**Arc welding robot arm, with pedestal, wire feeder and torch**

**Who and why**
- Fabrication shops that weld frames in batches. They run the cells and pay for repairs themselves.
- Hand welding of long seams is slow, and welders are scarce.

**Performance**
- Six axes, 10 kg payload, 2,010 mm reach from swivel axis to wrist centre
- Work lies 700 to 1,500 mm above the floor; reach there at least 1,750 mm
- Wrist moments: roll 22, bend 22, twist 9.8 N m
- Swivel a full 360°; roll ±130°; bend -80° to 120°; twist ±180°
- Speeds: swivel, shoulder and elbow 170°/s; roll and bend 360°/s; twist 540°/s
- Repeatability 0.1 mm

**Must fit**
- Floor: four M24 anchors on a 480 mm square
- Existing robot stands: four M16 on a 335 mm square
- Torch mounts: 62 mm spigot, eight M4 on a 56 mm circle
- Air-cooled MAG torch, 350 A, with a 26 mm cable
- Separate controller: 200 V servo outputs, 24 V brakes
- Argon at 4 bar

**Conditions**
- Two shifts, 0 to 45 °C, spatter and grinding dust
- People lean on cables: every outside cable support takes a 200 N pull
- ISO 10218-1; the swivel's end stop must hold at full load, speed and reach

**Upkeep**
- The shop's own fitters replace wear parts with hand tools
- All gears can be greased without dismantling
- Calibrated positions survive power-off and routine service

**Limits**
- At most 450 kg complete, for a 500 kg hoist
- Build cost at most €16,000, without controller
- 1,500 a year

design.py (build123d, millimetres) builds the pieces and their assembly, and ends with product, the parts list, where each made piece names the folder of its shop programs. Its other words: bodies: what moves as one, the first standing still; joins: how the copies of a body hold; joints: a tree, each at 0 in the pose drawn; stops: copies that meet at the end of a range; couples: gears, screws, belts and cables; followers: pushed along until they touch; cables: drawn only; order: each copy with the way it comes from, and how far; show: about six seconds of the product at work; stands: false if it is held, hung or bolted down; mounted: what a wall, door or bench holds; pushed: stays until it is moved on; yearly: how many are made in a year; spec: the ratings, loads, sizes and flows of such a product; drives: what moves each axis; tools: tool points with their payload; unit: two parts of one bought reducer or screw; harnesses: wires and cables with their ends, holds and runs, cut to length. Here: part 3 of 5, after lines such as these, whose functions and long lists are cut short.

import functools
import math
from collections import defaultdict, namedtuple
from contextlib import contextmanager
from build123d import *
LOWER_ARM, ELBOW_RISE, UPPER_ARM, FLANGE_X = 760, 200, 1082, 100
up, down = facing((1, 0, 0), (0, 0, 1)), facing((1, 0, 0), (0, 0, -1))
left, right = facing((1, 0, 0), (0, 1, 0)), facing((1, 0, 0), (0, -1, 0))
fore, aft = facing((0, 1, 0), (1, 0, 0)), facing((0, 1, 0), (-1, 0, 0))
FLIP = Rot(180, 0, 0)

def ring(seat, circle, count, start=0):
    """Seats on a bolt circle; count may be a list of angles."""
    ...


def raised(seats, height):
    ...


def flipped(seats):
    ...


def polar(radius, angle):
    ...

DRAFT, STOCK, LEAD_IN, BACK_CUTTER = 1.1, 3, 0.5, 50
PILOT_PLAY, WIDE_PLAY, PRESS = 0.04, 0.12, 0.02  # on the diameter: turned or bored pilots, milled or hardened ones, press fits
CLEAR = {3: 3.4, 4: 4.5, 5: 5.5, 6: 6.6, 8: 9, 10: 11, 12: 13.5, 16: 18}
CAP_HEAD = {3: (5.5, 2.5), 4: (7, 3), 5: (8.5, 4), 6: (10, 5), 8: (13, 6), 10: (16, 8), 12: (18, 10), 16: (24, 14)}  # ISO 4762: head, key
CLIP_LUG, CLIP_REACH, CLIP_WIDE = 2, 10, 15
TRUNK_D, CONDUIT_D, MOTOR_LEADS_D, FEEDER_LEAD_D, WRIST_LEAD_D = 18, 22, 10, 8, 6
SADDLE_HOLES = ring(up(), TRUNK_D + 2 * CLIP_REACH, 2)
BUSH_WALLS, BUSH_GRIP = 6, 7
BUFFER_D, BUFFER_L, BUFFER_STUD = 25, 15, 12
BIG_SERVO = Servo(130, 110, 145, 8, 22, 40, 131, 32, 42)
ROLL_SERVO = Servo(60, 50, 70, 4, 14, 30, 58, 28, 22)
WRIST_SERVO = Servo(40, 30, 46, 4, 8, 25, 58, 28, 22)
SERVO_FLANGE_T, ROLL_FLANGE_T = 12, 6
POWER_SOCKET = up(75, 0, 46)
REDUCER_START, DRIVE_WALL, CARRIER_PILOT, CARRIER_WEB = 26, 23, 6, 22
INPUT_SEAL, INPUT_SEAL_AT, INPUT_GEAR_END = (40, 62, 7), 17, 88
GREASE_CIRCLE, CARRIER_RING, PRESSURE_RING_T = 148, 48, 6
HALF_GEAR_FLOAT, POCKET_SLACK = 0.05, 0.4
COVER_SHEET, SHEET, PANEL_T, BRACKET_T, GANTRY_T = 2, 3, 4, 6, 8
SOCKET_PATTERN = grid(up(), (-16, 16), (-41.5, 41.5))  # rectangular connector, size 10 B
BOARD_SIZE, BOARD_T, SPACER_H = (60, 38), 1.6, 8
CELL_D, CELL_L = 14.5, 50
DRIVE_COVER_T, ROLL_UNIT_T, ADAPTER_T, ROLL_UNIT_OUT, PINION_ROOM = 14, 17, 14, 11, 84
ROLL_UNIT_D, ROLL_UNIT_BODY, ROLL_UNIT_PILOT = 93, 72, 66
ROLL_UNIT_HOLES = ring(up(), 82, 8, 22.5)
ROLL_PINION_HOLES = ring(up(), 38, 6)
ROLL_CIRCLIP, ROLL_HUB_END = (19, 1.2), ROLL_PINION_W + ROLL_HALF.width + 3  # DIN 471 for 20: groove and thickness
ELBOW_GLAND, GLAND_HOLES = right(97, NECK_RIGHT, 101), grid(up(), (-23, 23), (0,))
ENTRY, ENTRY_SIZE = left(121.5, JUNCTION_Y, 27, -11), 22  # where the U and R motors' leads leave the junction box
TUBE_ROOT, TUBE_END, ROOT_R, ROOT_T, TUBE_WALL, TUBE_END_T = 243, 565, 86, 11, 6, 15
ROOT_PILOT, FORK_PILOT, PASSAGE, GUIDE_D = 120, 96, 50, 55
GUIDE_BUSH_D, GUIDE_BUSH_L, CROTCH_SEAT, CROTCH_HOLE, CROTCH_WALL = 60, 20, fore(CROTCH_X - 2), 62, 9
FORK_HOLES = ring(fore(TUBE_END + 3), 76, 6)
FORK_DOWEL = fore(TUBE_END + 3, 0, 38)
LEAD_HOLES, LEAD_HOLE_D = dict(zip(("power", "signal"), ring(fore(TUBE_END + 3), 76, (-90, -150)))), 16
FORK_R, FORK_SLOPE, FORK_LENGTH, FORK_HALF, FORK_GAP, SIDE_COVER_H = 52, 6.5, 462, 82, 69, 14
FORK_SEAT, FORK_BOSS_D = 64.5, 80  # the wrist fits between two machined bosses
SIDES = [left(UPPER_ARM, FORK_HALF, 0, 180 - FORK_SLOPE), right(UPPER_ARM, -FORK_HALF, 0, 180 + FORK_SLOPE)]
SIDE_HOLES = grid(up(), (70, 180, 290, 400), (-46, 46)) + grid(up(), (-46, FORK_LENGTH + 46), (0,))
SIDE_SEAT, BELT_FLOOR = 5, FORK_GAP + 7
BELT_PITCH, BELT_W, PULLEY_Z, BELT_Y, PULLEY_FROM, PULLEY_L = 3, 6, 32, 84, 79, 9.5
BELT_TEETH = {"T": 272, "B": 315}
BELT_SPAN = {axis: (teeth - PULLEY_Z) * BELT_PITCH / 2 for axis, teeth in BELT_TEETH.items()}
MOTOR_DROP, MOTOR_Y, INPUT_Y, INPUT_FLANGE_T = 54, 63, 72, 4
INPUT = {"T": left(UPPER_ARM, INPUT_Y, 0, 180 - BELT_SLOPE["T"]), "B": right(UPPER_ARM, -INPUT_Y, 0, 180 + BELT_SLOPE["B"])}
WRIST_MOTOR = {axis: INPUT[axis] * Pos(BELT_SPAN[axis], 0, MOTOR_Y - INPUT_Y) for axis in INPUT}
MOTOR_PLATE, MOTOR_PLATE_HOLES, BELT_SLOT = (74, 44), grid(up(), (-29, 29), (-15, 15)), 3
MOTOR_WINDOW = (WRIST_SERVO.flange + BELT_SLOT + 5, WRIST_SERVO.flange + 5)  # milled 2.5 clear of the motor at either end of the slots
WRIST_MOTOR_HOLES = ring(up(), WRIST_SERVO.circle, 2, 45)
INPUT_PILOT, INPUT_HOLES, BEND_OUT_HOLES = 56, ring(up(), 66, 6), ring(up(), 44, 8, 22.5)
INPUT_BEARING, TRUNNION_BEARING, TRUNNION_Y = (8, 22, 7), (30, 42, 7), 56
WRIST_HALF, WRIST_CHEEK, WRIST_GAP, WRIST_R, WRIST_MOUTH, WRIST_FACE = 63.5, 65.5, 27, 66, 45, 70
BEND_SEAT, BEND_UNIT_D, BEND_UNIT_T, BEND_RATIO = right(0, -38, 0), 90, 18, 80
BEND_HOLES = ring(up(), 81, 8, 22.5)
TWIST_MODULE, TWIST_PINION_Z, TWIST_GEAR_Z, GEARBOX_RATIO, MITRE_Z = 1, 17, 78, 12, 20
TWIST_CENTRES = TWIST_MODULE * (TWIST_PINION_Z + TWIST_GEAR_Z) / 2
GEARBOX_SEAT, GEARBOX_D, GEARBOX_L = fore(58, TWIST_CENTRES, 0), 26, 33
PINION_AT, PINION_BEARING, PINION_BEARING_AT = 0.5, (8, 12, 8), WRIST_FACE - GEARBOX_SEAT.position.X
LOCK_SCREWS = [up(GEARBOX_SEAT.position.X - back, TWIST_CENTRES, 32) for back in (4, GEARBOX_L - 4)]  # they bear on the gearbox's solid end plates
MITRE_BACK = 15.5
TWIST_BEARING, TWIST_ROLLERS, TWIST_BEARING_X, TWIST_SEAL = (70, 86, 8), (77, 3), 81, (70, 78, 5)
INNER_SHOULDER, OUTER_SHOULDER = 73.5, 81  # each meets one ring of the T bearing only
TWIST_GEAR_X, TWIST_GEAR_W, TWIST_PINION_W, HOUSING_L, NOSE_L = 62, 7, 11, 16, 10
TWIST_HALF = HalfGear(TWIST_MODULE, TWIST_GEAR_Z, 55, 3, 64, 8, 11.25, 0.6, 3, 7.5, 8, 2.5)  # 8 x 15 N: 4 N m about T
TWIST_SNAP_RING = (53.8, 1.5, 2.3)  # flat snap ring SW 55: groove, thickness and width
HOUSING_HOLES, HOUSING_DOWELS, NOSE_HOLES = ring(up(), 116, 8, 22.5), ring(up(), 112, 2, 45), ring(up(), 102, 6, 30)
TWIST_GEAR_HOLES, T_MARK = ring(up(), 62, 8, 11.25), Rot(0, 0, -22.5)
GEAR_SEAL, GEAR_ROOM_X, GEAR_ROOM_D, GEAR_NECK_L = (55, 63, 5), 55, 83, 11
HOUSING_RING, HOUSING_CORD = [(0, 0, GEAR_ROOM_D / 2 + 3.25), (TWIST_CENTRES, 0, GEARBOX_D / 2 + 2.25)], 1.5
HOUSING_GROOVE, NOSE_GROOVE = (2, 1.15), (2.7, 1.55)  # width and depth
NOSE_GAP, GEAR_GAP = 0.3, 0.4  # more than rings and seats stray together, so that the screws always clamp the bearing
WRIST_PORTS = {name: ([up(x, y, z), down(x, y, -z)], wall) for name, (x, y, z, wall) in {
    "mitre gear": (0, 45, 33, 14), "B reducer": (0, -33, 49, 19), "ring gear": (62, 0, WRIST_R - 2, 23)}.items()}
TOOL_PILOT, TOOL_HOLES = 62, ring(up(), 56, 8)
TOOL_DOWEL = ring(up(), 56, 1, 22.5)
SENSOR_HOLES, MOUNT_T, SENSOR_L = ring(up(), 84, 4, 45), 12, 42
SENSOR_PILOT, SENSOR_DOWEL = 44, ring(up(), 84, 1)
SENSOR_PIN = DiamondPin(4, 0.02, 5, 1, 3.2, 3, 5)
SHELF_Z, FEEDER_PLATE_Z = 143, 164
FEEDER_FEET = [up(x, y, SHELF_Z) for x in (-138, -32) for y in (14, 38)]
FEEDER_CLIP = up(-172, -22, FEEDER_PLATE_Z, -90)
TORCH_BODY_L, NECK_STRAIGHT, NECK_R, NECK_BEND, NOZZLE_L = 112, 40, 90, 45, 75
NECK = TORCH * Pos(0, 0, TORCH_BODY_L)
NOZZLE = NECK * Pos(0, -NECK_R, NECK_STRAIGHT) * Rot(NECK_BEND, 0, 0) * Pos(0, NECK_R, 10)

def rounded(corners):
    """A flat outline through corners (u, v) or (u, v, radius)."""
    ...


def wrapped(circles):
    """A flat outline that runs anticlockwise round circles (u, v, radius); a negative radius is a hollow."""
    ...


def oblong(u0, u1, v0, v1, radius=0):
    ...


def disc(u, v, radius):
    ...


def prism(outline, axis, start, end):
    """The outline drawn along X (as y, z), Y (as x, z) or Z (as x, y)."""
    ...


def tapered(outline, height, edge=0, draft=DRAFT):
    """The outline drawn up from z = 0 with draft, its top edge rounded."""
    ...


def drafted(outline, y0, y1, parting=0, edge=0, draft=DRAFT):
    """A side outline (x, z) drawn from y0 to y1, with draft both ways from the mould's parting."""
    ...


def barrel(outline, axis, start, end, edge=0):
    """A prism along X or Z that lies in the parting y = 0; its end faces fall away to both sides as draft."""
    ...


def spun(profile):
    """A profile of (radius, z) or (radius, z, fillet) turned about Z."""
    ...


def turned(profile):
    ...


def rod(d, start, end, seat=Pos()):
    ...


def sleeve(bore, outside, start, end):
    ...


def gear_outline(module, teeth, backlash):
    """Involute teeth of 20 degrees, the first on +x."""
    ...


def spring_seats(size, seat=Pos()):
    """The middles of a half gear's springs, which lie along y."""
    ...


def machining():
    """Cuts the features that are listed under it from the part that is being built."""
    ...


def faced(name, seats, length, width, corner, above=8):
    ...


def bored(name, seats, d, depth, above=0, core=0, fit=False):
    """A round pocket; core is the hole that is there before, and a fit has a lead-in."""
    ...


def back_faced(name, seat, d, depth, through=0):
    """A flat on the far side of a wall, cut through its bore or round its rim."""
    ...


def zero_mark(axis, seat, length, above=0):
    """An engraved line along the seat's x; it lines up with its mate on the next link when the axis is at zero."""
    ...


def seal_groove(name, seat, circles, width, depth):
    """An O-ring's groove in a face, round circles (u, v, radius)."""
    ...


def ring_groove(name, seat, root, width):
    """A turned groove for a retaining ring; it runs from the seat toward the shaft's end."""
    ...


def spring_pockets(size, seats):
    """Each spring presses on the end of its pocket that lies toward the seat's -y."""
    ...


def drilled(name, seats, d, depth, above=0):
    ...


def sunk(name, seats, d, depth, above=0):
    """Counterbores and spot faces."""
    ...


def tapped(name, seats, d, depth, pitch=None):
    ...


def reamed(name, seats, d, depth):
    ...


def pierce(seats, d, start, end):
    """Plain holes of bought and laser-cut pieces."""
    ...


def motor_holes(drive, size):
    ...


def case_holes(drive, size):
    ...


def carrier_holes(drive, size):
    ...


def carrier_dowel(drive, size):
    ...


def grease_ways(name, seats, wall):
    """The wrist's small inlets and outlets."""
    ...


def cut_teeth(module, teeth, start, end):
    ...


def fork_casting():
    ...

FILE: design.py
def make_fork():
    with BuildPart() as fork, machining():
        add(fork_casting())
        for side, axis in zip(SIDES, "TB"):
            faced("cover face", side * Pos(FORK_LENGTH / 2 - 25, 0), 680, 120, 25, 4)
            tapped("cover screws", [side * h for h in SIDE_HOLES], 4, 8.5)
            bored(f"{axis} input housing face", INPUT[axis], 77, 0, above=5)
            bored(f"{axis} input housing pilot", INPUT[axis], INPUT_PILOT, 11, fit=True)
            back_faced(f"{axis} side of the gap", INPUT[axis], FORK_BOSS_D + 4, INPUT_Y - FORK_SEAT, INPUT_PILOT)
            tapped(f"{axis} input housing screws", [INPUT[axis] * h for h in INPUT_HOLES], 4, 9.5)
            faced(f"{axis} motor plate seat", WRIST_MOTOR[axis], MOTOR_PLATE[0] + BELT_SLOT + 3, MOTOR_PLATE[1] + 3, 5, 3)
            faced(f"{axis} motor window", WRIST_MOTOR[axis] * Pos(0, 0, -9), *MOTOR_WINDOW, 5, 9)
            tapped(f"{axis} motor plate screws", [WRIST_MOTOR[axis] * h for h in MOTOR_PLATE_HOLES], 4, 9)
        bored("tube face", aft(TUBE_END), 164, 0, above=4.5, core=GUIDE_D)
        bored("tube pilot", aft(TUBE_END), FORK_PILOT, 3.2, core=GUIDE_D, fit=True)
        bored("guide bush seat", aft(TUBE_END + 3.2), GUIDE_BUSH_D, GUIDE_BUSH_L, core=GUIDE_D, fit=True)
        bored("guide tube way", aft(TUBE_END + 3.2 + GUIDE_BUSH_L), GUIDE_D + 3, 9, core=GUIDE_D)
        tapped("tube screws", raised(flipped(FORK_HOLES), -0.2), 8, 19)
        sunk("lead holes", raised(flipped(LEAD_HOLES.values()), -0.2), WRIST_LEAD_D + BUSH_WALLS, 44)
        zero_mark("B", up(UPPER_ARM, -FORK_GAP - 7, FORK_R, 90), 10, above=0.4)
        reamed("tube dowel", raised([FORK_DOWEL * FLIP], -0.2), 6.02, 9)
    return fork.part


def side_cover_outline(inset):
    return wrapped([(x, 0, FORK_R - inset) for x in (0, FORK_LENGTH)])


def side_cover_skin():
    return Pos(0, 0, -2) * tapered(side_cover_outline(0), SIDE_COVER_H + 2, 6, 4)


@functools.cache
def side_cover_casting():
    with BuildPart() as casting:
        add(side_cover_skin())
        add(Pos(0, 0, -3) * tapered(side_cover_outline(13), SIDE_COVER_H - 1, 3, 4), mode=Mode.SUBTRACT)
    return casting.part


def make_side_cover():
    with BuildPart() as cover, machining():
        add(side_cover_casting())
        faced("joint face", down(FORK_LENGTH / 2 - 25), 680, 120, 25, 3)
        drilled("screw holes", flipped(SIDE_HOLES), CLEAR[4], SIDE_SEAT + 2)
        sunk("room for the draw screw's head", down(z=SIDE_COVER_H - 2.5), 12.5, 0, above=3)
        sunk("screw notches", raised(SIDE_HOLES, SIDE_SEAT), 12.5, 0, above=SIDE_COVER_H - SIDE_SEAT + 1)
    return cover.part


def make_motor_plate():
    with BuildPart() as plate:
        with BuildSketch():
            RectangleRounded(*MOTOR_PLATE, 5)
            Circle(WRIST_SERVO.pilot / 2 + 0.15, mode=Mode.SUBTRACT)
            with Locations(*MOTOR_PLATE_HOLES):
                SlotCenterToCenter(BELT_SLOT, CLEAR[4], mode=Mode.SUBTRACT)  # slots tension the belt
        extrude(amount=SHEET)
        pierce(WRIST_MOTOR_HOLES, CLEAR[4], -1, 4)
    return plate.part


def input_housing_profile(shoulder):
    """Carries a belt's driven shaft; its nose centres the wrist. On the T side a shoulder meets the wrist's ball bearing."""
    nose, seat, pilot = TRUNNION_BEARING[0] - 0.02, INPUT_BEARING[1] - PRESS / 2, INPUT_PILOT - PILOT_PLAY  # bearing seat N7
    step = [(nose, -9), (33.5, -9), (33.5, -8)] if shoulder else [(nose, -8)]
    return [(25, -15.5, 0.3), (nose, -15.5, 0.5), *step, (pilot, -8, 0.5), (pilot, 0), (75, 0, 0.3), (75, INPUT_FLANGE_T, 0.3),
            (32, INPUT_FLANGE_T), (32, 6.5, 0.3), (seat, 6.5, 0.3), (seat, 0), (19, 0), (19, -1), (seat, -1), (seat, -8, 0.3), (25, -8)]


def make_twist_input_housing():
    with BuildPart() as housing, machining():
        add(turned(input_housing_profile(True)))
        drilled("fork screws", raised(INPUT_HOLES, INPUT_FLANGE_T), CLEAR[4], INPUT_FLANGE_T + 1)
    return housing.part


def make_bend_input_housing():
    with BuildPart() as housing, machining():
        add(turned(input_housing_profile(False)))
        drilled("fork screws", raised(INPUT_HOLES, INPUT_FLANGE_T), CLEAR[4], INPUT_FLANGE_T + 1)
        drilled("reducer screws", raised(BEND_OUT_HOLES, INPUT_FLANGE_T), CLEAR[4], 13)
    return housing.part


MITRE_SEAT = TWIST_CENTRES + MITRE_BACK - INPUT_Y
INPUT_SHAFT = [(0, MITRE_SEAT - 8.5), (6 - PILOT_PLAY, MITRE_SEAT - 8.5, 0.4), (6 - PILOT_PLAY, MITRE_SEAT), (10, MITRE_SEAT), (10, -8), (8, -8), (8, 16, 0.4), (0, 16)]
BEND_SHAFT = [(0, -18), (8 - PILOT_PLAY, -18, 0.4), (8 - PILOT_PLAY, -9.5), (12, -9.5), (12, -8), *INPUT_SHAFT[-3:]]
FLAT = 0.5  # depth of the driving flats on small shafts


def pulley_flat():
    faced("pulley flat", fore(4 - FLAT, 0, PULLEY_FROM - INPUT_Y + 7), 20, 14, 3, 1)


def make_input_shaft():
    with BuildPart() as shaft, machining():
        add(turned(INPUT_SHAFT))
        pulley_flat()
        faced("gear flat", fore(3 - FLAT, 0, MITRE_SEAT - 6), 20, 10, 3, 1)
        tapped("pulley screw", up(z=16), 3, 7)
    return shaft.part


def make_bend_input_shaft():  # a draw screw through it clamps the wave generator on its collar
    with BuildPart() as shaft, machining():
        add(turned(BEND_SHAFT))
        pulley_flat()
        faced("wave generator's flat", fore(4 - FLAT, 0, -15.5), 20, 10, 3, 1)
        drilled("draw screw", [up(z=16), down(z=-18)], CLEAR[3], 18)
    return shaft.part


# ================================================================ wrist
@functools.cache
def wrist_body_skin():
    front = WRIST_FACE + 3.5
    with BuildPart() as skin:
        add(barrel(disc(0, 0, WRIST_R), "X", WRIST_MOUTH - 1, WRIST_FACE + 4))
        add(drafted(wrapped([(0, 0, 52), (front - 8, -28, 8), (front - 8, 28, 8)]), -WRIST_CHEEK, 0, edge=4))
        add(drafted(wrapped([(0, 0, 36), (front - 8, -26, 8), (front - 8, 26, 8)]), 0, WRIST_CHEEK, edge=4))
        add(drafted(disc(0, 0, BEND_UNIT_D / 2 - 2), -WRIST_HALF - 4, BEND_SEAT.position.Y - STOCK, -100, 3, 2), mode=Mode.SUBTRACT)
    return skin.part


def wrist_body_room():
    r = PASSAGE / 2 + 1
    with BuildPart() as room:
        add(prism(rounded([(-70, -WRIST_GAP), (WRIST_MOUTH, -WRIST_GAP, 6), (WRIST_MOUTH, WRIST_GAP, 6), (-70, WRIST_GAP)]), "Z", -70, 70))
        add(fore(WRIST_MOUTH) * spun([(0, -8), (r, -8), (r, 50), (0, 50)]))
        add(fore(WRIST_MOUTH) * spun([(0, -1), (r + 5, -1), (r + 5, 0), (r, 0, 4), (r, 5), (0, 5)]) & Box(200, 36, 200, mode=Mode.PRIVATE))  # the torch cable bends over this rounded mouth
        add(rod(GEAR_ROOM_D - 2 * STOCK, GEAR_ROOM_X + STOCK, 95, fore()))
    return room.part


@functools.cache
def wrist_body_casting():
    with BuildPart() as casting:
        add(wrist_body_skin())
        add(wrist_body_room(), mode=Mode.SUBTRACT)
    return casting.part


def make_wrist_body():
    side, face = left(0, WRIST_HALF, 0), fore(WRIST_FACE)
    with BuildPart() as body, machining():
        add(wrist_body_casting())
        faced("side face", [side * Pos(-41, 0), right(-35, -WRIST_HALF)], 170, 112, 25, 3)  # as far as they pass the fork's bosses
        bored("wrist bearing seat", side, TRUNNION_BEARING[1] - PRESS, WRIST_HALF - TRUNNION_Y, fit=True)
        bored("mitre gear room", left(0, TRUNNION_Y), 38, 23)
        bored("B reducer room", BEND_SEAT, BEND_UNIT_D + 2, 0, above=29)
        bored("B reducer pilot", BEND_SEAT, 60, 5.5, fit=True)
        tapped("B reducer screws", [BEND_SEAT * h for h in BEND_HOLES], 5, 10)
        bored("front face", face, 156, 0, above=5, core=PASSAGE)
        bored("ring gear room", face, GEAR_ROOM_D, WRIST_FACE - GEAR_ROOM_X, core=PASSAGE)
        bored("gear seal seat", fore(GEAR_ROOM_X), GEAR_SEAL[1], GEAR_SEAL[2], core=PASSAGE, fit=True)
        bored("gearbox seat", face * Pos(TWIST_CENTRES, 0), GEARBOX_D, PINION_BEARING_AT + GEARBOX_L, fit=True)
        drilled("way for the gearbox's input", GEARBOX_SEAT * Pos(0, 0, -GEARBOX_L), 12, 8)
        sunk("lock screws' mouths", LOCK_SCREWS, 7, 0, above=18)
        tapped("gearbox lock screws", LOCK_SCREWS, 6, 21)
        for name, (seats, wall) in WRIST_PORTS.items():
            grease_ways(name, seats, wall)
        zero_mark("B", up(0, -55, 50.8, 90), 10, above=0.4)
        tapped("bearing housing screws", [face * h for h in HOUSING_HOLES], 4, 10)
        reamed("bearing housing dowels", [face * h for h in HOUSING_DOWELS], 4, 6)
    return body.part


HOUSING_SEAT, HOUSING_BORE = TWIST_BEARING_X - WRIST_FACE, INNER_SHOULDER + 2
NOSE_SEAT = HOUSING_SEAT + TWIST_BEARING[2] - HOUSING_L
NOSE_RING_D, NOSE_RING_FLOOR = TWIST_BEARING[1] + 2 * NOSE_GROOVE[0], HOUSING_L + NOSE_GAP - NOSE_GROOVE[1]
BEARING_HOUSING = [(HOUSING_BORE, 0, 0.3), (2 * WRIST_R, 0, 0.2), (2 * WRIST_R, HOUSING_L, 0.5), (NOSE_RING_D, HOUSING_L), (NOSE_RING_D, NOSE_RING_FLOOR),
                   (TWIST_BEARING[1], NOSE_RING_FLOOR, 0.3), (TWIST_BEARING[1], HOUSING_SEAT), (OUTER_SHOULDER, HOUSING_SEAT), (OUTER_SHOULDER, HOUSING_SEAT - 1), (HOUSING_BORE, HOUSING_SEAT - 1)]
WRIST_NOSE = [(TWIST_BEARING[1], NOSE_GAP, 0.3), (2 * WRIST_R, NOSE_GAP, 0.5), (2 * WRIST_R, NOSE_L, 2), (TWIST_SEAL[1], NOSE_L, 0.5), (TWIST_SEAL[1], NOSE_SEAT + 1),
              (OUTER_SHOULDER, NOSE_SEAT + 1), (OUTER_SHOULDER, NOSE_SEAT), (TWIST_BEARING[1], NOSE_SEAT)]
TWIST_SPIGOT = 3
FLANGE_BACK, FLANGE_SHOULDER = TWIST_BEARING_X + TWIST_SPIGOT + GEAR_GAP - FLANGE_X, TWIST_BEARING_X + TWIST_BEARING[2] - FLANGE_X
TOOL_FLANGE = [(PASSAGE, FLANGE_BACK, 0.5), (TWIST_BEARING[0], FLANGE_BACK, 0.5), (TWIST_BEARING[0], FLANGE_SHOULDER), (INNER_SHOULDER, FLANGE_SHOULDER),
               (INNER_SHOULDER, FLANGE_SHOULDER + 1.7), (TWIST_SEAL[0], FLANGE_SHOULDER + 1.7),
               (TWIST_SEAL[0], -4, 0.8), (TOOL_PILOT - PILOT_PLAY, -4), (TOOL_PILOT - PILOT_PLAY, 0, 0.3), (PASSAGE, 0, 0.3)]
TWIST_GEAR_D, TWIST_PINION_D = TWIST_MODULE * (TWIST_GEAR_Z + 2), TWIST_MODULE * (TWIST_PINION_Z + 2)
TWIST_GEAR_L, TWIST_PILOT, GEAR_NECK_D = TWIST_BEARING_X - TWIST_GEAR_X, TWIST_BEARING[0] - 0.02, GEAR_SEAL[0] - PILOT_PLAY
# The gear's neck carries the half gear and the seal's lip
TWIST_GEAR = [(PASSAGE, -GEAR_NECK_L, 1.2), (GEAR_NECK_D, -GEAR_NECK_L, 0.8), (GEAR_NECK_D, 0),
              (TWIST_GEAR_D, 0), (TWIST_GEAR_D, TWIST_GEAR_W), (INNER_SHOULDER, TWIST_GEAR_W), (INNER_SHOULDER, TWIST_GEAR_L), (TWIST_PILOT, TWIST_GEAR_L),
              (TWIST_PILOT, TWIST_GEAR_L + TWIST_SPIGOT, 0.5), (PASSAGE, TWIST_GEAR_L + TWIST_SPIGOT, 0.5)]
TWIST_PINION = [(8, 0, 0.3), (TWIST_PINION_D, 0), (TWIST_PINION_D, TWIST_PINION_W), (8, TWIST_PINION_W, 0.3)]
PINION_KEY = (2, 5)  # DIN 6885: width, and height from the axis


def make_bearing_housing():  # gives the T bearing a whole seat, and carries the pinion's outer bearing
    holes = raised(HOUSING_HOLES, HOUSING_L)
    with BuildPart() as housing, machining():
        add(turned(BEARING_HOUSING))
        drilled("body screws", holes, CLEAR[4], HOUSING_L + 1)
        sunk("screw heads", holes, 7.5, 4.5)
        tapped("nose screws", raised(NOSE_HOLES, HOUSING_L), 4, 9)
        bored("pinion bearing seat", down(TWIST_CENTRES), PINION_BEARING[1] - PRESS, PINION_BEARING[2], fit=True)
        reamed("dowels", flipped(HOUSING_DOWELS), 4.02, 5)
        seal_groove("O-ring groove", down(), HOUSING_RING, *HOUSING_GROOVE)
    return housing.part


def make_wrist_nose():
    holes = raised(NOSE_HOLES, NOSE_L)
    with BuildPart() as nose, machining():
        add(turned(WRIST_NOSE))
        drilled("screws", holes, CLEAR[4], NOSE_L + 1)
        sunk("screw heads", holes, 7.5, 4.5)
        zero_mark("T", T_MARK * up(WRIST_R - 14, 0, NOSE_L), 22)
    return nose.part


def make_tool_flange():
    with BuildPart() as flange, machining():
        add(turned(TOOL_FLANGE))
        tapped("tool screws", TOOL_HOLES, 4, 10)
        reamed("tool dowel", TOOL_DOWEL, 4.02, 5.5)
        zero_mark("T", T_MARK * up((TOOL_PILOT + PASSAGE) / 4), 3.5)
        tapped("ring gear screws", flipped(raised(TWIST_GEAR_HOLES, FLANGE_BACK)), 3, 7.5)
    return flange.part


def make_twist_gear():
    with BuildPart() as gear, machining():
        add(turned(TWIST_GEAR))
        drilled("screws", raised(TWIST_GEAR_HOLES, TWIST_GEAR_L + TWIST_SPIGOT), CLEAR[3], TWIST_GEAR_L + TWIST_SPIGOT + 1)
        sunk("screw heads", flipped(TWIST_GEAR_HOLES), 6, 3.5)
        spring_pockets(TWIST_HALF, spring_seats(TWIST_HALF, down()))
        ring_groove("snap ring groove", down(z=-TWIST_HALF.width - HALF_GEAR_FLOAT), TWIST_SNAP_RING[0], TWIST_SNAP_RING[1] + 0.1)
        cut_teeth(TWIST_MODULE, TWIST_GEAR_Z, -1, TWIST_GEAR_W + 1)
    return gear.part


def make_twist_pinion():
    with BuildPart() as pinion:
        add(turned(TWIST_PINION))
        add(prism(oblong(0, PINION_KEY[1], -PINION_KEY[0] / 2, PINION_KEY[0] / 2), "Z", -1, 11), mode=Mode.SUBTRACT)
        cut_teeth(TWIST_MODULE, TWIST_PINION_Z, -1, TWIST_PINION_W + 1)
    return pinion.part


TORCH_MOUNT = [(TOOL_PILOT, -3, 0.5), (98, -3, 0.5), (98, MOUNT_T, 0.5), (SENSOR_PILOT, MOUNT_T, 0.5), (SENSOR_PILOT, 0, 0.5), (TOOL_PILOT, 0)]


def make_torch_mount():
    holes = raised(TOOL_HOLES, MOUNT_T)
    with BuildPart() as mount, machining():
        add(turned(TORCH_MOUNT))
        drilled("flange screws", holes, CLEAR[4], MOUNT_T + 1)
        sunk("screw heads", holes, 7.5, 4.5)
        tapped("sensor screws", raised(SENSOR_HOLES, MOUNT_T), 5, 17)
        reamed("flange dowel", raised(TOOL_DOWEL, MOUNT_T), 4, MOUNT_T + 1)
        reamed("sensor dowel", raised(SENSOR_DOWEL, MOUNT_T), SENSOR_PIN.shank_d - PRESS / 2, SENSOR_PIN.shank_l + 1)
    return mount.part


# ================================================================ bought parts
def hexagon(across, start, end):
    return prism(rounded([polar(across / math.sqrt(3), 60 * k) for k in range(6)]), "Z", start, end)


def flatted(d, start, end, play=0):
    """A shaft end or bore with its driving flat on +x."""
    return rod(d + play, start, end) - prism(oblong(d / 2 - FLAT + play, d, -d, d), "Z", start - 1, end + 1)


def make_cap_screw(d, length):  # ISO 4762
    head, key = CAP_HEAD[d]
    with BuildPart() as screw:
        add(turned([(0, -length), (d, -length, min(0.12 * d, 0.6)), (d, 0), (head, 0), (head, d, d / 10), (0, d)]))
        add(hexagon(key, 0.45 * d, d), mode=Mode.SUBTRACT)
    return screw.part


def make_button_screw(d, length):  # ISO 7380
    head, high, key = 1.9 * d, 0.55 * d, {3: 2, 5: 3}[d]
    with BuildPart() as screw:
        add(turned([(0, -length), (d, -length, 0.12 * d), (d, 0), (head, 0), (head, 0.2 * high), (0.8 * head, 0.6 * high), (head / 2, high), (0, high)]))
        add(hexagon(key, 0.2 * d, d), mode=Mode.SUBTRACT)
    return screw.part


def make_set_screw(d, length):  # ISO 4026
    with BuildPart() as screw:
        add(turned([(0, -length), (d, -length, d / 10), (d, 0), (0, 0)]))
        add(hexagon(d / 2, -d / 2, 0), mode=Mode.SUBTRACT)
    return screw.part


def make_gas_fitting_nut():  # ISO 4035 M10x1
    with BuildPart() as nut:
        add(hexagon(16, 0, 5))
        add(turned([(10, 0), (19, 0, 1.6), (19, 5, 1.6), (10, 5)]), mode=Mode.INTERSECT)
    return nut.part


def make_washer(bore, outside, width):
    with BuildPart() as part:
        add(sleeve(bore, outside, 0, width))
    return part.part


def make_inner_ring(size):
    bore, outside, width = size
    race = bore + 0.33 * (outside - bore)
    with BuildPart() as part:
        add(turned([(bore, 0, 0.2), (race, 0), (race, width), (bore, width, 0.2)]))
    return part.part


def make_outer_ring(size):
    """With the rolling elements and shields, which stand back from its faces."""
    bore, outside, width = size
    inner, race = bore + 0.33 * (outside - bore) + 0.1, bore + 0.7 * (outside - bore)
    with BuildPart() as part:
        add(turned([(inner, 0.3), (race, 0.3), (race, 0), (outside, 0, 0.2), (outside, width, 0.2), (race, width), (race, width - 0.3), (inner, width - 0.3)]))
    return part.part


def make_crossed_outer_ring(size, rollers, holes=()):
    (_, outside, width), r, h = size, rollers[0] / 2 + 0.25, rollers[1] * 0.707
    with BuildPart() as part:
        add(spun([(r, 0), (outside / 2, 0), (outside / 2, width), (r, width), (r, width / 2 + h), (r + h, width / 2), (r, width / 2 - h)]))  # the V is the rollers' track
        chamfer(part.edges().filter_by(GeomType.CIRCLE).group_by(SortBy.RADIUS)[-1], width * 0.05)
        if holes:
            pierce(holes, CLEAR[5], 0, width)
            pierce(holes, 9.5, width - 5.4, width)
        else:
            add(sleeve(outside - 0.8, outside + 0.8, 0.48 * width, 0.52 * width), mode=Mode.SUBTRACT)  # seam of the split ring
    return part.part


def make_crossed_inner_ring(size, rollers, holes=()):
    (bore, _, width), r, h = size, rollers[0] / 2, rollers[1] * 0.707
    half = [(bore / 2, 0), (r - 0.25, 0), (r - 0.25, width / 2 - h), (r, width / 2 - h)]
    with BuildPart() as part:
        add(spun([*half, (r + h, width / 2), *[(u, width - z) for u, z in half[::-1]]]))
        chamfer(part.edges().filter_by(GeomType.CIRCLE).group_by(SortBy.RADIUS)[0], width * 0.05)
        if holes:
            pierce(holes, 5, 0, width)
    return part.part


def make_dowel(d, length):  # ISO 2338
    with BuildPart() as dowel:
        add(turned([(0, 0), (d, 0, d / 10), (d, length, d / 10), (0, length)]))
    return dowel.part


def make_diamond_pin(size):  # its head stands on z = 0, with the lands on y
    head, land, waist = size.d - size.under, size.land / 2, size.waist / 2
    edge = math.sqrt((head / 2) ** 2 - land ** 2)
    relief = [(land, -size.d), (land, -edge), (waist, 0), (land, edge), (land, size.d), (size.d, size.d), (size.d, -size.d)]
    with BuildPart() as pin:
        add(turned([(0, -size.shank_l), (size.shank_d, -size.shank_l, 0.4), (size.shank_d, 0), (head, 0), (head, size.length, size.d / 8), (0, size.length)]))
        add([Rot(0, 0, a) * prism(rounded(relief), "Z", 0, size.length) for a in (0, 180)], mode=Mode.SUBTRACT)
    return pin.part


def make_o_ring(bore):
    with BuildPart() as part:
        Torus(bore / 2 + 1, 1)
    return part.part


def make_housing_o_ring():
    """As it lies in its groove."""
    path = wrapped(HOUSING_RING).outer_wire()
    with BuildPart() as part:
        with BuildSketch(Plane(path @ 0, z_dir=path % 0)):
            Circle(HOUSING_CORD / 2)
        sweep(path=path)
    return part.part


def make_circlip():  # DIN 471
    groove, thickness = ROLL_CIRCLIP
    with BuildPart() as clip:
        with BuildSketch():
            with Locations((-0.6, 0)):
                Circle(groove / 2 + 2)
            with Locations((groove / 2 + 1, 0)):
                RectangleRounded(6, 10, 1.5)
            Circle(groove / 2, mode=Mode.SUBTRACT)
            with Locations((groove / 2 + 2, 0)):
                Rectangle(8, 1.5, mode=Mode.SUBTRACT)
                with GridLocations(1, 5.6, 1, 2):
                    Circle(1, mode=Mode.SUBTRACT)
        extrude(amount=thickness)
    return clip.part


def make_snap_ring():
    groove, thickness, width = TWIST_SNAP_RING
    with BuildPart() as part:
        add(sleeve(groove, groove + 2 * width, 0, thickness))
        add(prism(oblong(0, groove, -2, 2), "Z", 0, thickness), mode=Mode.SUBTRACT)
    return part.part


def make_shaft_seal(size):  # DIN 3760 A; the air side lies on z = 0
    r, h, w = size[0] / 2, (size[1] - size[0]) / 2, size[2]
    section = [(0.93, 0), (1, 0.1), (1, 0.9), (0.93, 1), (0.72, 1), (0.72, 0.28), (0.32, 0.28), (0.32, 0.95), (0.18, 0.95), (0, 0.72), (0.16, 0.28), (0.16, 0)]
    with BuildPart() as seal:
        add(spun([(r + a * h, b * w) for a, b in section]))
    return seal.part


def make_grease_plug():  # DIN 910 M10x1
    with BuildPart() as plug:
        add([rod(10, -8, 0), rod(14, 0, 3), hexagon(10, 3, 9)])
    return plug.part


def make_lifting_eye():  # DIN 580 M12
    with BuildPart() as eye:
        add(turned([(0, -20.5), (12, -20.5, 1), (12, 0), (30, 0), (30, 6), (16, 12), (0, 12)]))
        with Locations(Pos(0, 0, 27) * Rot(90, 0, 0)):
            Torus(21, 5.8)
    return eye.part


def clip_middle(d):
    return Pos(d / 2 + CLIP_REACH, 0, d / 2 + 2.2)


def make_clip(d, screw=6):  # rubber-lined P-clip, DIN 3016
    x, _, z = clip_middle(d).position
    with BuildPart() as clip:
        add(prism(disc(x, z, d / 2 + 2), "Y", -CLIP_WIDE / 2, CLIP_WIDE / 2))
        add(prism(rounded([(-7, -CLIP_WIDE / 2, 6), (x, -CLIP_WIDE / 2), (x, CLIP_WIDE / 2), (-7, CLIP_WIDE / 2, 6)]), "Z", 0, CLIP_LUG))
        pierce([up()], CLEAR[screw], -1, 3)
        pierce([left(x, 0, z)], d, -CLIP_WIDE, CLIP_WIDE)
    return clip.part


def make_saddle():  # rubber-lined, with two feet
    r, z, half = TRUNK_D / 2 + 2, clip_middle(TRUNK_D).position.Z, TRUNK_D / 2 + CLIP_REACH + 7
    with BuildPart() as saddle:
        add(prism(rounded([(-r, 0), (r, 0), (r, z + r, r), (-r, z + r, r)]), "Y", -CLIP_WIDE / 2, CLIP_WIDE / 2))
        add(prism(oblong(-half, half, -CLIP_WIDE / 2, CLIP_WIDE / 2, 4), "Z", 0, CLIP_LUG))
        pierce(SADDLE_HOLES, CLEAR[6], -1, 3)
        pierce([left(z=z)], TRUNK_D, -CLIP_WIDE, CLIP_WIDE)
    return saddle.part


def make_bush(d, hole, wall=BUSH_GRIP):
    """Its lip snaps behind the wall."""
    with BuildPart() as bush:
        add(turned([(d, -wall - 3, 0.5), (hole - 1, -wall - 3), (hole + 2, -wall - 0.8), (hole + 2, -wall), (hole, -wall), (hole, 0), (hole + 3.5, 0), (hole + 3.5, 2.5, 0.8), (d, 2.5, 0.5)]))
    return bush.part


def make_crotch_seal():
    """Its wiper lip is drawn 1 into the guide tube, and its body stands 1.2 clear: the cored hole strays by 1."""
    with BuildPart() as seal:
        add(make_bush(GUIDE_D + 2.4, CROTCH_HOLE, CROTCH_WALL))
        add(turned([(GUIDE_D + 3, -5), (GUIDE_D + 3, -1), (GUIDE_D - 2, -2.5), (GUIDE_D - 2, -3.5)]))
    return seal.part


GLAND_T, GLAND_BORE, GLAND_NECK, GLAND_BEND_R, GLAND_SOCKET = 5, 17, 26, 26, 12
GLAND_MOUTH = Rot(0, 0, 65) * fore(GLAND_BEND_R, 0, GLAND_T + GLAND_BEND_R)


def make_conduit_gland():  # its bend leads the conduit off along the elbow's side
    with BuildPart() as gland:
        add(prism(wrapped([(-23, 0, 6.5), (0, 0, 18), (23, 0, 6.5), (0, 0, 18)]), "Z", 0, GLAND_T))
        add(turned([(0, -6), (CONDUIT_D + BUSH_WALLS - 0.4, -6, 0.8), (CONDUIT_D + BUSH_WALLS - 0.4, 0), (0, 0)]))
        pierce([up()], GLAND_BORE, -7, GLAND_T)
        with BuildSketch(Plane.XY.offset(GLAND_T)):
            Circle(GLAND_NECK / 2)
            Circle(GLAND_BORE / 2, mode=Mode.SUBTRACT)
        revolve(axis=Axis(GLAND_MOUTH * fore(0, -GLAND_BEND_R)), revolution_arc=90)
        add(GLAND_MOUTH * turned([(CONDUIT_D, 0), (30, 0, 1.5), (30, GLAND_SOCKET, 1.5), (CONDUIT_D, GLAND_SOCKET)]))
        pierce(GLAND_HOLES, CLEAR[5], 0, GLAND_T)
    return gland.part


def make_entry_grommet():
    half = ENTRY_SIZE / 2
    with BuildPart() as grommet:
        add(prism(oblong(-8, 8, -half - 3, half + 3), "Z", -ENTRY_SIZE, 0))
        add([prism(oblong(-4.5, 4.5, y, y + 4), "Z", -ENTRY_SIZE, 0) for y in (-half - 4, half)], mode=Mode.SUBTRACT)  # grooves that grip the wall
        pierce([fore(0, 0, -half)], MOTOR_LEADS_D, -10, 10)
    return grommet.part


def make_core_plug():  # DIN 443
    with BuildPart() as plug:
        add(turned([(0, -4), (8.1, -4, 0.6), (8.1, 0), (6.9, 0), (6.9, -3.4, 0.3), (0, -3.4)]))
    return plug.part


def make_buffer():
    with BuildPart() as buffer:
        add([rod(8, -BUFFER_STUD, 0), spun([(0, 0), (BUFFER_D / 2, 0), (BUFFER_D / 2, BUFFER_L, 3.5), (0, BUFFER_L)])])
    return buffer.part


DRAIN_ELBOW_MOUTH, DRAIN_FITTING_L = fore(20, 0, 20), 16

def make_drain_elbow():
    with BuildPart() as fitting:
        add([rod(10, -8, 0), hexagon(14, 0, 6), rod(13.5, 6, 27), rod(13, -20, 0, DRAIN_ELBOW_MOUTH)])
        add([rod(6, -8, 23), rod(5.8, -20, 0, DRAIN_ELBOW_MOUTH)], mode=Mode.SUBTRACT)
    return fitting.part


def make_drain_fitting():
    with BuildPart() as fitting:
        add([rod(10, -8, 0), hexagon(14, 0, 8), rod(13, 8, DRAIN_FITTING_L)])
        pierce([up()], 6, -8, DRAIN_FITTING_L)
    return fitting.part


def make_board_spacer():
    with BuildPart() as spacer:
        add([hexagon(5.5, 0, SPACER_H), rod(3, -3, 0)])
        pierce([up()], 3, 2, SPACER_H)
    return spacer.part


def make_cell():
    with BuildPart() as cell:
        add(turned([(0, -CELL_L / 2), (CELL_D, -CELL_L / 2, 0.6), (CELL_D, CELL_L / 2, 0.6), (0, CELL_L / 2)]))
    return cell.part


def make_servo_stator(size):
    with BuildPart() as stator:
        with BuildSketch():
            Rectangle(size.flange, size.flange)
            Circle(82, mode=Mode.INTERSECT)
        extrude(amount=SERVO_FLANGE_T)
        with BuildSketch(Plane.XY.offset(SERVO_FLANGE_T)):
            Rectangle(122, 122)
            Circle(67, mode=Mode.INTERSECT)
            with PolarLocations(size.circle / 2, 4, 45):
                Circle(11, mode=Mode.SUBTRACT)
            with PolarLocations(61, 4):
                with GridLocations(1, 16, 1, 3):
                    Rectangle(4, 5, mode=Mode.SUBTRACT)  # cooling grooves
        extrude(amount=size.stator - SERVO_FLANGE_T)
        add([rod(size.pilot - WIDE_PLAY, -6, 0), prism(oblong(56, 88, -19, 19, 6), "Z", 16, POWER_SOCKET.position.Z)])
        add(turned([(0, -7), (30.2, -7), (30.2, 14), (74, 14), (74, size.stator - 10), (20.2, size.stator - 10), (20.2, size.stator), (0, size.stator)]), mode=Mode.SUBTRACT)
        pierce(motor_holes(up(), size), CLEAR[size.screw], 0, SERVO_FLANGE_T)
    return stator.part


def make_servo_rotor(size):
    end = size.stator + size.brake
    with BuildPart() as rotor:
        add(turned([(0, -size.reach), (size.shaft, -size.reach, 0.5), (size.shaft, -7), (30, -7), (30, 16), (72, 16), (72, size.stator - 12), (20, size.stator - 12),
                    (20, size.stator + 4), (80, size.stator + 4), (80, size.stator + 9), (16, size.stator + 9), (16, end + 10), (44, end + 10), (44, end + 12), (0, end + 12)]))
        add(prism(oblong(-3, 3, -size.reach + 3, -12, 2.9), "X", 8, size.shaft / 2 + 2.5))  # key, DIN 6885
        pierce([up()], 6, -size.reach, -size.reach + 18)
    return rotor.part


def make_servo_brake(size):
    with BuildPart() as brake:
        with BuildSketch():
            Circle(59)
            with PolarLocations(59, 24):
                Rectangle(8, 8, mode=Mode.SUBTRACT)  # fins
        extrude(amount=size.brake)
        add([rod(82, 0, 10), rod(17, 0, size.brake)], mode=Mode.SUBTRACT)
    return brake.part


ENCODER_SOCKET = right(38, -22, 20)


def make_servo_encoder(size):
    with BuildPart() as encoder:
        add(tapered(wrapped([(0, 0, 39), (46, -16, 6), (46, 16, 6)]), size.encoder, 3, 0.5))
        add([rod(66, 0, 24), prism(oblong(27, 60, -45, -22), "Z", 8, 32)], mode=Mode.SUBTRACT)
    return encoder.part


def small_sockets(size):
    """Mouths of the power and the encoder socket."""
    return [fore(size.flange / 2, 0, z) for z in (size.stator + size.brake / 2, size.stator + size.brake + size.encoder / 2)]


def make_small_servo(size):
    side, length = size.flange, size.stator + size.brake + size.encoder
    with BuildPart() as case:
        with BuildSketch() as section:
            Rectangle(side, side)
            chamfer(section.vertices(), side * 0.06)
        extrude(amount=length)
        add(rod(size.pilot - PILOT_PLAY, -2.5, 0))
        for z in (size.stator, size.stator + size.brake):  # seams at brake and encoder
            add(sleeve(side * 1.1, side * 2, z - 0.5, z + 0.5), mode=Mode.SUBTRACT)
        add([rod(size.shaft + 2.2, -3, 8), rod(side / 2 + 1, 8, size.stator)], mode=Mode.SUBTRACT)
        if size is ROLL_SERVO:
            pierce(motor_holes(up(), size), CLEAR[4], 0, ROLL_FLANGE_T)
            add([h * prism(oblong(-4.5, 20, -9, 9, 4), "Z", ROLL_FLANGE_T, length) for h in motor_holes(up(), size)], mode=Mode.SUBTRACT)
        else:
            pierce(motor_holes(up(), size), 4, 0, 9)
    return case.part


def make_small_rotor(size):
    shoulder = MOTOR_Y - PULLEY_FROM if size is WRIST_SERVO else -11
    with BuildPart() as rotor:
        add([flatted(size.shaft, -size.reach, shoulder), rod(size.shaft + 2, shoulder, 9), rod(size.flange / 2, 8.2, size.stator - 0.2)])
        if size is WRIST_SERVO:
            pierce([up()], 3, -size.reach, -size.reach + 7)
    return rotor.part


def make_reducer_case(size):
    groove, pilot = -REDUCER_START - 8, size.body - WIDE_PLAY
    with BuildPart() as case:
        add(turned([(size.carrier + 0.2, 8 - size.face), (size.body, 8 - size.face, 1), (size.body, -size.rim), (size.outside, -size.rim, 0.5), (size.outside, -size.seat, 0.5),
                    (pilot, -size.seat), (pilot, -REDUCER_START, 1), (size.carrier + 0.2, -REDUCER_START)]))
        add(sleeve(size.body - 3.2, size.body + 1, groove - 1.35, groove + 1.35), mode=Mode.SUBTRACT)
        pierce(case_holes(up(), size), CLEAR[size.case_screw], -1, size.rim - size.seat + 1)
    return case.part


def make_reducer_carrier(size):
    pilot = size.carrier - WIDE_PLAY
    with BuildPart() as carrier:
        add(turned([(44, -size.face), (pilot, -size.face, 0.5), (pilot, 7 - size.face), (size.carrier, 7 - size.face),
                    (size.carrier, -REDUCER_START), (42, -REDUCER_START), (42, -58), (25, -58), (25, -INPUT_GEAR_END), (44, -INPUT_GEAR_END)]))
        add(sleeve(CARRIER_RING - 0.7, CARRIER_RING + 4.7, -size.face, 1.6 - size.face), mode=Mode.SUBTRACT)  # seals inside the screws and the dowel
        pierce(carrier_holes(up(), size), size.out_screw, -22, 0)
        pierce(carrier_dowel(up(), size), 8, -10, 0)
    return carrier.part


def make_input_gear():
    shaft = BIG_SERVO.shaft
    with BuildPart() as gear:
        add(turned([(CLEAR[6], -70), (20, -70), (20, -56), (INPUT_SEAL[0], -56, 1.5), (INPUT_SEAL[0], -7), (shaft, -7), (shaft, -41), (CLEAR[6], -41)]))
        add(prism(gear_outline(1.5, 14, 0.1), "Z", -INPUT_GEAR_END, -70))
        add([rod(CLEAR[6], -INPUT_GEAR_END, -60), rod(11, -INPUT_GEAR_END, -INPUT_GEAR_END + 7), prism(oblong(0, shaft / 2 + 2.8, -3, 3), "Z", -41, -7)], mode=Mode.SUBTRACT)
    return gear.part


def make_roll_reducer_housing():
    top = DRIVE_COVER_T + ROLL_UNIT_T
    with BuildPart() as housing:
        add(turned([(56.2, -9), (ROLL_UNIT_BODY, -9, 0.5), (ROLL_UNIT_BODY, DRIVE_COVER_T), (ROLL_UNIT_D, DRIVE_COVER_T, 0.5), (ROLL_UNIT_D, top, 0.5),
                    (ROLL_UNIT_PILOT, top), (ROLL_UNIT_PILOT, top - 4), (52, top - 4), (52, 13), (56.2, 13)]))
        pierce(ROLL_UNIT_HOLES, CLEAR[5], 10, top)
    return housing.part


def make_roll_flexspline():
    with BuildPart() as cup:
        add(turned([(22, -ROLL_UNIT_OUT), (56, -ROLL_UNIT_OUT), (56, 12), (51.8, 12), (51.8, 26), (50, 26), (50, 6), (0, 6), (0, -7), (22, -7)]))
        pierce(ROLL_PINION_HOLES, 6, -ROLL_UNIT_OUT, -1)
    return cup.part


WAVE_SCREW = fore(12, 0, 30)


def make_roll_wave_generator():
    with BuildPart() as cam:
        add([rod(49.8, 16, 26), rod(24, 26, 34)])
        add(flatted(ROLL_SERVO.shaft, 15, 35, 0.02), mode=Mode.SUBTRACT)
        pierce([WAVE_SCREW], 4, -6, 1)
    return cam.part


def make_bend_reducer_housing():
    with BuildPart() as housing:
        add(turned([(50, -3), (60, -3, 0.4), (60, 0), (BEND_UNIT_D, 0, 0.4), (BEND_UNIT_D, BEND_UNIT_T, 0.4), (64.2, BEND_UNIT_T), (64.2, 8.8), (50, 8.8)]))
        pierce(BEND_HOLES, CLEAR[5], 0, BEND_UNIT_T)
    return housing.part


def make_bend_flexspline():
    with BuildPart() as hat:
        add(turned([(48, 0), (49.8, 0), (49.8, 9), (64, 9), (64, 26, 0.4), (30, 26, 0.4), (30, 17), (16, 17), (16, 9), (48, 9)]))
        pierce(BEND_OUT_HOLES, 4, 16, 26)
    return hat.part


def make_bend_wave_generator():
    with BuildPart() as cam:
        add([rod(47.8, 0, 7), rod(14, 7, 24.5)])
        add([flatted(8, 15.7, 25, 0.02), rod(8.6, 23, 25), rod(3, 7, 16)], mode=Mode.SUBTRACT)
    return cam.part


def make_gearbox_housing():
    with BuildPart() as housing:
        add(turned([(0, -GEARBOX_L), (GEARBOX_D - 0.02, -GEARBOX_L, 0.5), (GEARBOX_D - 0.02, 0, 0.5), (0, 0)]))
        add([rod(10.1, -GEARBOX_L, 0), rod(22, -28, -6)], mode=Mode.SUBTRACT)
    return housing.part


def make_gearbox_input():
    back = MITRE_BACK - GEARBOX_SEAT.position.X
    with BuildPart() as shaft:
        add([flatted(6 - PILOT_PLAY, back - 7.5, back), rod(10, back, -18)])
    return shaft.part


def make_gearbox_output():
    with BuildPart() as shaft:
        add([rod(21, -17.5, -6.1), rod(10, -7, PINION_AT), rod(8 - PILOT_PLAY, PINION_AT, PINION_BEARING_AT + PINION_BEARING[2] - 0.7)])
        add(prism(oblong(3, PINION_KEY[1] - 0.2, -PINION_KEY[0] / 2, PINION_KEY[0] / 2), "Z", PINION_AT + 1, PINION_AT + TWIST_PINION_W - 1))
    return shaft.part


def make_mitre_gear():
    """Module 1, its cone's apex at the origin."""
    flank = [(8.2, 5.5), (10, 4.2), (11.5, 1.3)]
    teeth = [polar(r, 360 * k / MITRE_Z + side * a) for k in range(MITRE_Z) for side in (-1, 1) for r, a in flank[::-side]]
    with BuildPart() as gear:
        loft([Pos(0, 0, z) * rounded([(x * z / 10, y * z / 10) for x, y in teeth]) for z in (6, 16)], ruled=True)
        add(spun([(0, 7.8), (6.3, 7.8), (7.7, 6.5), (10.8, 9.2), (8.6, 11.4), (8, 11.4), (8, MITRE_BACK), (0, MITRE_BACK)]), mode=Mode.INTERSECT)
        add([flatted(6, 5, 17), rod(6.6, MITRE_BACK - 1.2, 17)], mode=Mode.SUBTRACT)
    return gear.part


PULLEY_R, BELT_LAND = PULLEY_Z * BELT_PITCH / (2 * math.pi), 0.38


def make_pulley():
    tip, middle = PULLEY_R - BELT_LAND, BELT_Y - PULLEY_FROM
    grooves = [polar(r, 360 * k / PULLEY_Z + a) for k in range(PULLEY_Z) for r, a in ((tip, -4.1), (tip - 1.28, -2.4), (tip - 1.28, 2.4), (tip, 4.1))]
    with BuildPart() as pulley:
        add(prism(rounded(grooves), "Z", middle - 3.5, middle + 3.5))
        add([rod(10.6, 0, middle), rod(34, middle - 4.5, middle - 3.5), rod(34, middle + 3.5, PULLEY_L)])
        add(flatted(8, -1, 14, 0.02), mode=Mode.SUBTRACT)
    return pulley.part


def make_belt(axis):
    span, lap = BELT_SPAN[axis], math.pi * PULLEY_R

    def inside(s, depth):
        """The point s along the pitch line, clockwise from the top of the first pulley."""
        back, s = divmod(s, span + lap)
        x, y = polar(PULLEY_R - depth, 90 - 180 * max(s - span, 0) / lap)
        return (span - x - min(s, span), -y) if back else (x + min(s, span), y)

    tooth = ((-1, BELT_LAND), (-0.45, 1.5), (0.45, 1.5), (1, BELT_LAND))
    with BuildPart() as belt:
        add(prism(wrapped([(0, 0, PULLEY_R + 0.8), (span, 0, PULLEY_R + 0.8)]), "Z", -BELT_W / 2, BELT_W / 2))
        add(prism(rounded([inside((k + 0.5) * BELT_PITCH + s, depth) for k in range(BELT_TEETH[axis]) for s, depth in tooth]), "Z", -4, 4), mode=Mode.SUBTRACT, clean=False)
    return belt.part


SOCKET_H, HOOD_GLAND = 26, Pos(0, 18, 72) * Rot(-20, 0, 0)


def make_base_socket():
    with BuildPart() as socket:
        add([prism(oblong(-21.5, 21.5, -46.5, 46.5, 4), "Z", 0, 4), prism(oblong(-21.5, 21.5, -36.5, 36.5, 5), "Z", 4, SOCKET_H), prism(oblong(-17, 17, -32, 32, 3), "Z", -12, 0)])
        for x in (-24, 21.5):  # locking lever
            add(prism(wrapped([(0, 14, 7), (0, 38, 5), (-42, 44, 3)]), "X", x, x + 2.5))
        add(prism(disc(-42, 44, 2.5), "X", -22, 22))
        pierce(SOCKET_PATTERN, CLEAR[4], 0, 4)
    return socket.part


def make_hood():
    with BuildPart() as hood:
        add(prism(rounded([(-36.5, SOCKET_H), (36.5, SOCKET_H), (36.5, 70, 4), (0, 84, 10), (-36.5, 70, 18)]), "X", -21.3, 21.3))
        add([HOOD_GLAND * hexagon(30, 0, 14), HOOD_GLAND * turned([(0, 14), (29, 14), (29, 30, 4), (0, 30)])])
    return hood.part


def make_gas_fitting():
    with BuildPart() as fitting:
        add([rod(10, -12, 0), hexagon(17, 0, 9), rod(11, 9, 26)])
        pierce([up()], 4, -12, 26)
    return fitting.part


def make_shock_sensor():
    with BuildPart() as sensor:
        add(turned([(40, -3), (SENSOR_PILOT - 0.02, -3, 0.4), (SENSOR_PILOT - 0.02, 0), (104, 0, 1), (104, 16), (100, 17), (104, 18), (104, SENSOR_L, 4), (40, SENSOR_L)]))
        pierce(SENSOR_DOWEL, 4.02, 0, 6)
        pierce(SENSOR_HOLES, CLEAR[5], 0, 30)
        pierce(SENSOR_HOLES, 9.5, 30, SENSOR_L)
    return sensor.part


def make_torch_body():
    with BuildPart() as body:
        add(turned([(0, -SENSOR_L), (39.8, -SENSOR_L), (39.8, 0), (70, 0), (62, 12), (46, 24), (44, 62), (62, 64), (62, 74), (57, 76), (62, 78), (62, 94, 3), (34, 96), (34, TORCH_BODY_L, 2), (0, TORCH_BODY_L)]))
        add(prism(oblong(-9, 9, 20, 42, 4), "Z", 66, 90))  # lug of the neck's clamp
    return body.part


def make_torch_neck():
    with BuildPart() as neck:
        add(sleeve(6, 20, 0, NECK_STRAIGHT))
        revolve(neck.faces().sort_by(Axis.Z)[-1], Axis((0, -NECK_R, NECK_STRAIGHT), (1, 0, 0)), NECK_BEND)
        add(NECK.inverse() * NOZZLE * sleeve(6, 20, -10, 12))
    return neck.part


def make_gas_nozzle():
    with BuildPart() as nozzle:
        add(turned([(20, 0), (25, 0, 1), (25, 50), (19, NOZZLE_L), (16, NOZZLE_L), (20, 50)]))
    return nozzle.part


def make_contact_tip():
    with BuildPart() as tip:
        add(turned([(1.4, 12), (14, 12), (14, 40, 2), (8, 40), (8, 66), (5, NOZZLE_L), (1.4, NOZZLE_L)]))
    return tip.part


FEED_ROLLS = [left(x, -6, ELBOW_RISE + z) for x in (-42, -92) for z in (-15.5, 15.5)]
FEEDER_MOTOR, FEEDER_KNOBS, FEEDER_INLET = up(-60, -44, 240), [up(x, 8, 236) for x in (-2, -128)], aft(-146, 0, ELBOW_RISE)
FEEDER_MOTOR_HOLES = ring(down(), 48, 2)
GUIDE_KNOBS = [left(x, 22, ELBOW_RISE + z) for x, z in ((2, 0), (-130, 8))]


def make_feeder_frame():
    with BuildPart() as frame:
        add(prism(rounded([(-5, 46, 4), (-156, 46, 4), (-156, -8, 4), (-186, -8, 4), (-186, -62, 4), (-5, -62, 4)]), "Z", FEEDER_PLATE_Z - 6, FEEDER_PLATE_Z))
        add([rod(16, 0, FEEDER_PLATE_Z - SHELF_Z - 3, foot) for foot in FEEDER_FEET])  # insulating feet
        add(prism(oblong(-146, 16, FEEDER_PLATE_Z - 1, 236, 7), "Y", -20, 22))
        add(prism(oblong(-114, -20, FEEDER_PLATE_Z + 3, 233, 12), "Y", -6, 23), mode=Mode.SUBTRACT)
        add(prism(oblong(-98, -22, -80, -14, 20), "Z", FEEDER_PLATE_Z - 1, 240))  # worm gear case
        add([seat * turned([(0, 0), (30, 0), (30, 5.4), (29, 6), (30, 6.6), (30, 12), (14, 12), (14, 22, 1), (0, 22)]) for seat in FEED_ROLLS])
        add(prism(oblong(-147, 17, 223.5, 224.5), "Y", 21, 23), mode=Mode.SUBTRACT)  # seams of the two pressure arms
        add(prism(oblong(-67.5, -66.5, -21, 23), "Z", 235, 237), mode=Mode.SUBTRACT)
        add([left(x, 22, z) * make_cap_screw(4, 2) for x in (-122, -12) for z in (174, 230)])
        add([left(44, 17, ELBOW_RISE + z) * make_cap_screw(5, 2) for z in (-7, 12)])  # of the torch cable's clamp
        add([fore(16, 0, ELBOW_RISE) * body for body in (rod(20, 0, 14), prism(oblong(-17, 17, -15, 20, 3), "Z", 14, 42), rod(26, 42, 56))])  # torch cable's clamp
        pierce(FEEDER_FEET, 6, 0, 12)
        pierce([FEEDER_CLIP], 6, -6, 0)
        pierce(FEEDER_KNOBS, 6, -14, 0)
        pierce(GUIDE_KNOBS, 5, -11, 0)
        pierce([FEEDER_INLET], 12, -15, 0)
        pierce([FEEDER_MOTOR * h for h in FEEDER_MOTOR_HOLES], CLEAR[5], 0, 8)
        pierce([FEEDER_MOTOR * h for h in FEEDER_MOTOR_HOLES], 10, 8, 90)
    return frame.part


def make_feeder_motor():
    with BuildPart() as motor:
        add(spun([(0, 0), (33, 0), (33, 18), (37, 18), (37, 26), (36, 26), (36, 104, 7), (0, 104)]))
        pierce(FEEDER_MOTOR_HOLES, 5, -11, 0)
    return motor.part


def make_feeder_knob():
    with BuildPart() as knob:
        add(turned([(0, -10), (6, -10), (6, 0), (9, 0), (9, 6), (19, 8), (22, 42, 2), (0, 42)]))
        pierce(ring(up(), 23, 10), 3, 14, 43)
    return knob.part


def make_guide_knob():
    with BuildPart() as knob:
        add(turned([(0, -8), (5, -8), (5, 0), (10, 0), (10, 2), (17, 2, 0.5), (17, 9, 1), (0, 9)]))
        pierce(ring(up(), 18, 12), 2, 1, 10)
    return knob.part


def make_feeder_inlet():
    with BuildPart() as inlet:
        add(turned([(0, -11), (12, -11), (12, 0), (20, 0), (20, 10), (25, 12), (25, 30), (20, 34), (17, 62, 1), (0, 62)]))
    return inlet.part


# ================================================================ pieces
BLUE, CREAM, GREY = "#1b62d6 paint", "#d9d3bd paint", "#8ca3b8 paint"
PIECES = {}


def made(material, finish, *names):
    for name in names:
        PIECES[name] = {"folder": name.lower().replace(" ", "_"), "material": material, "finish": finish}
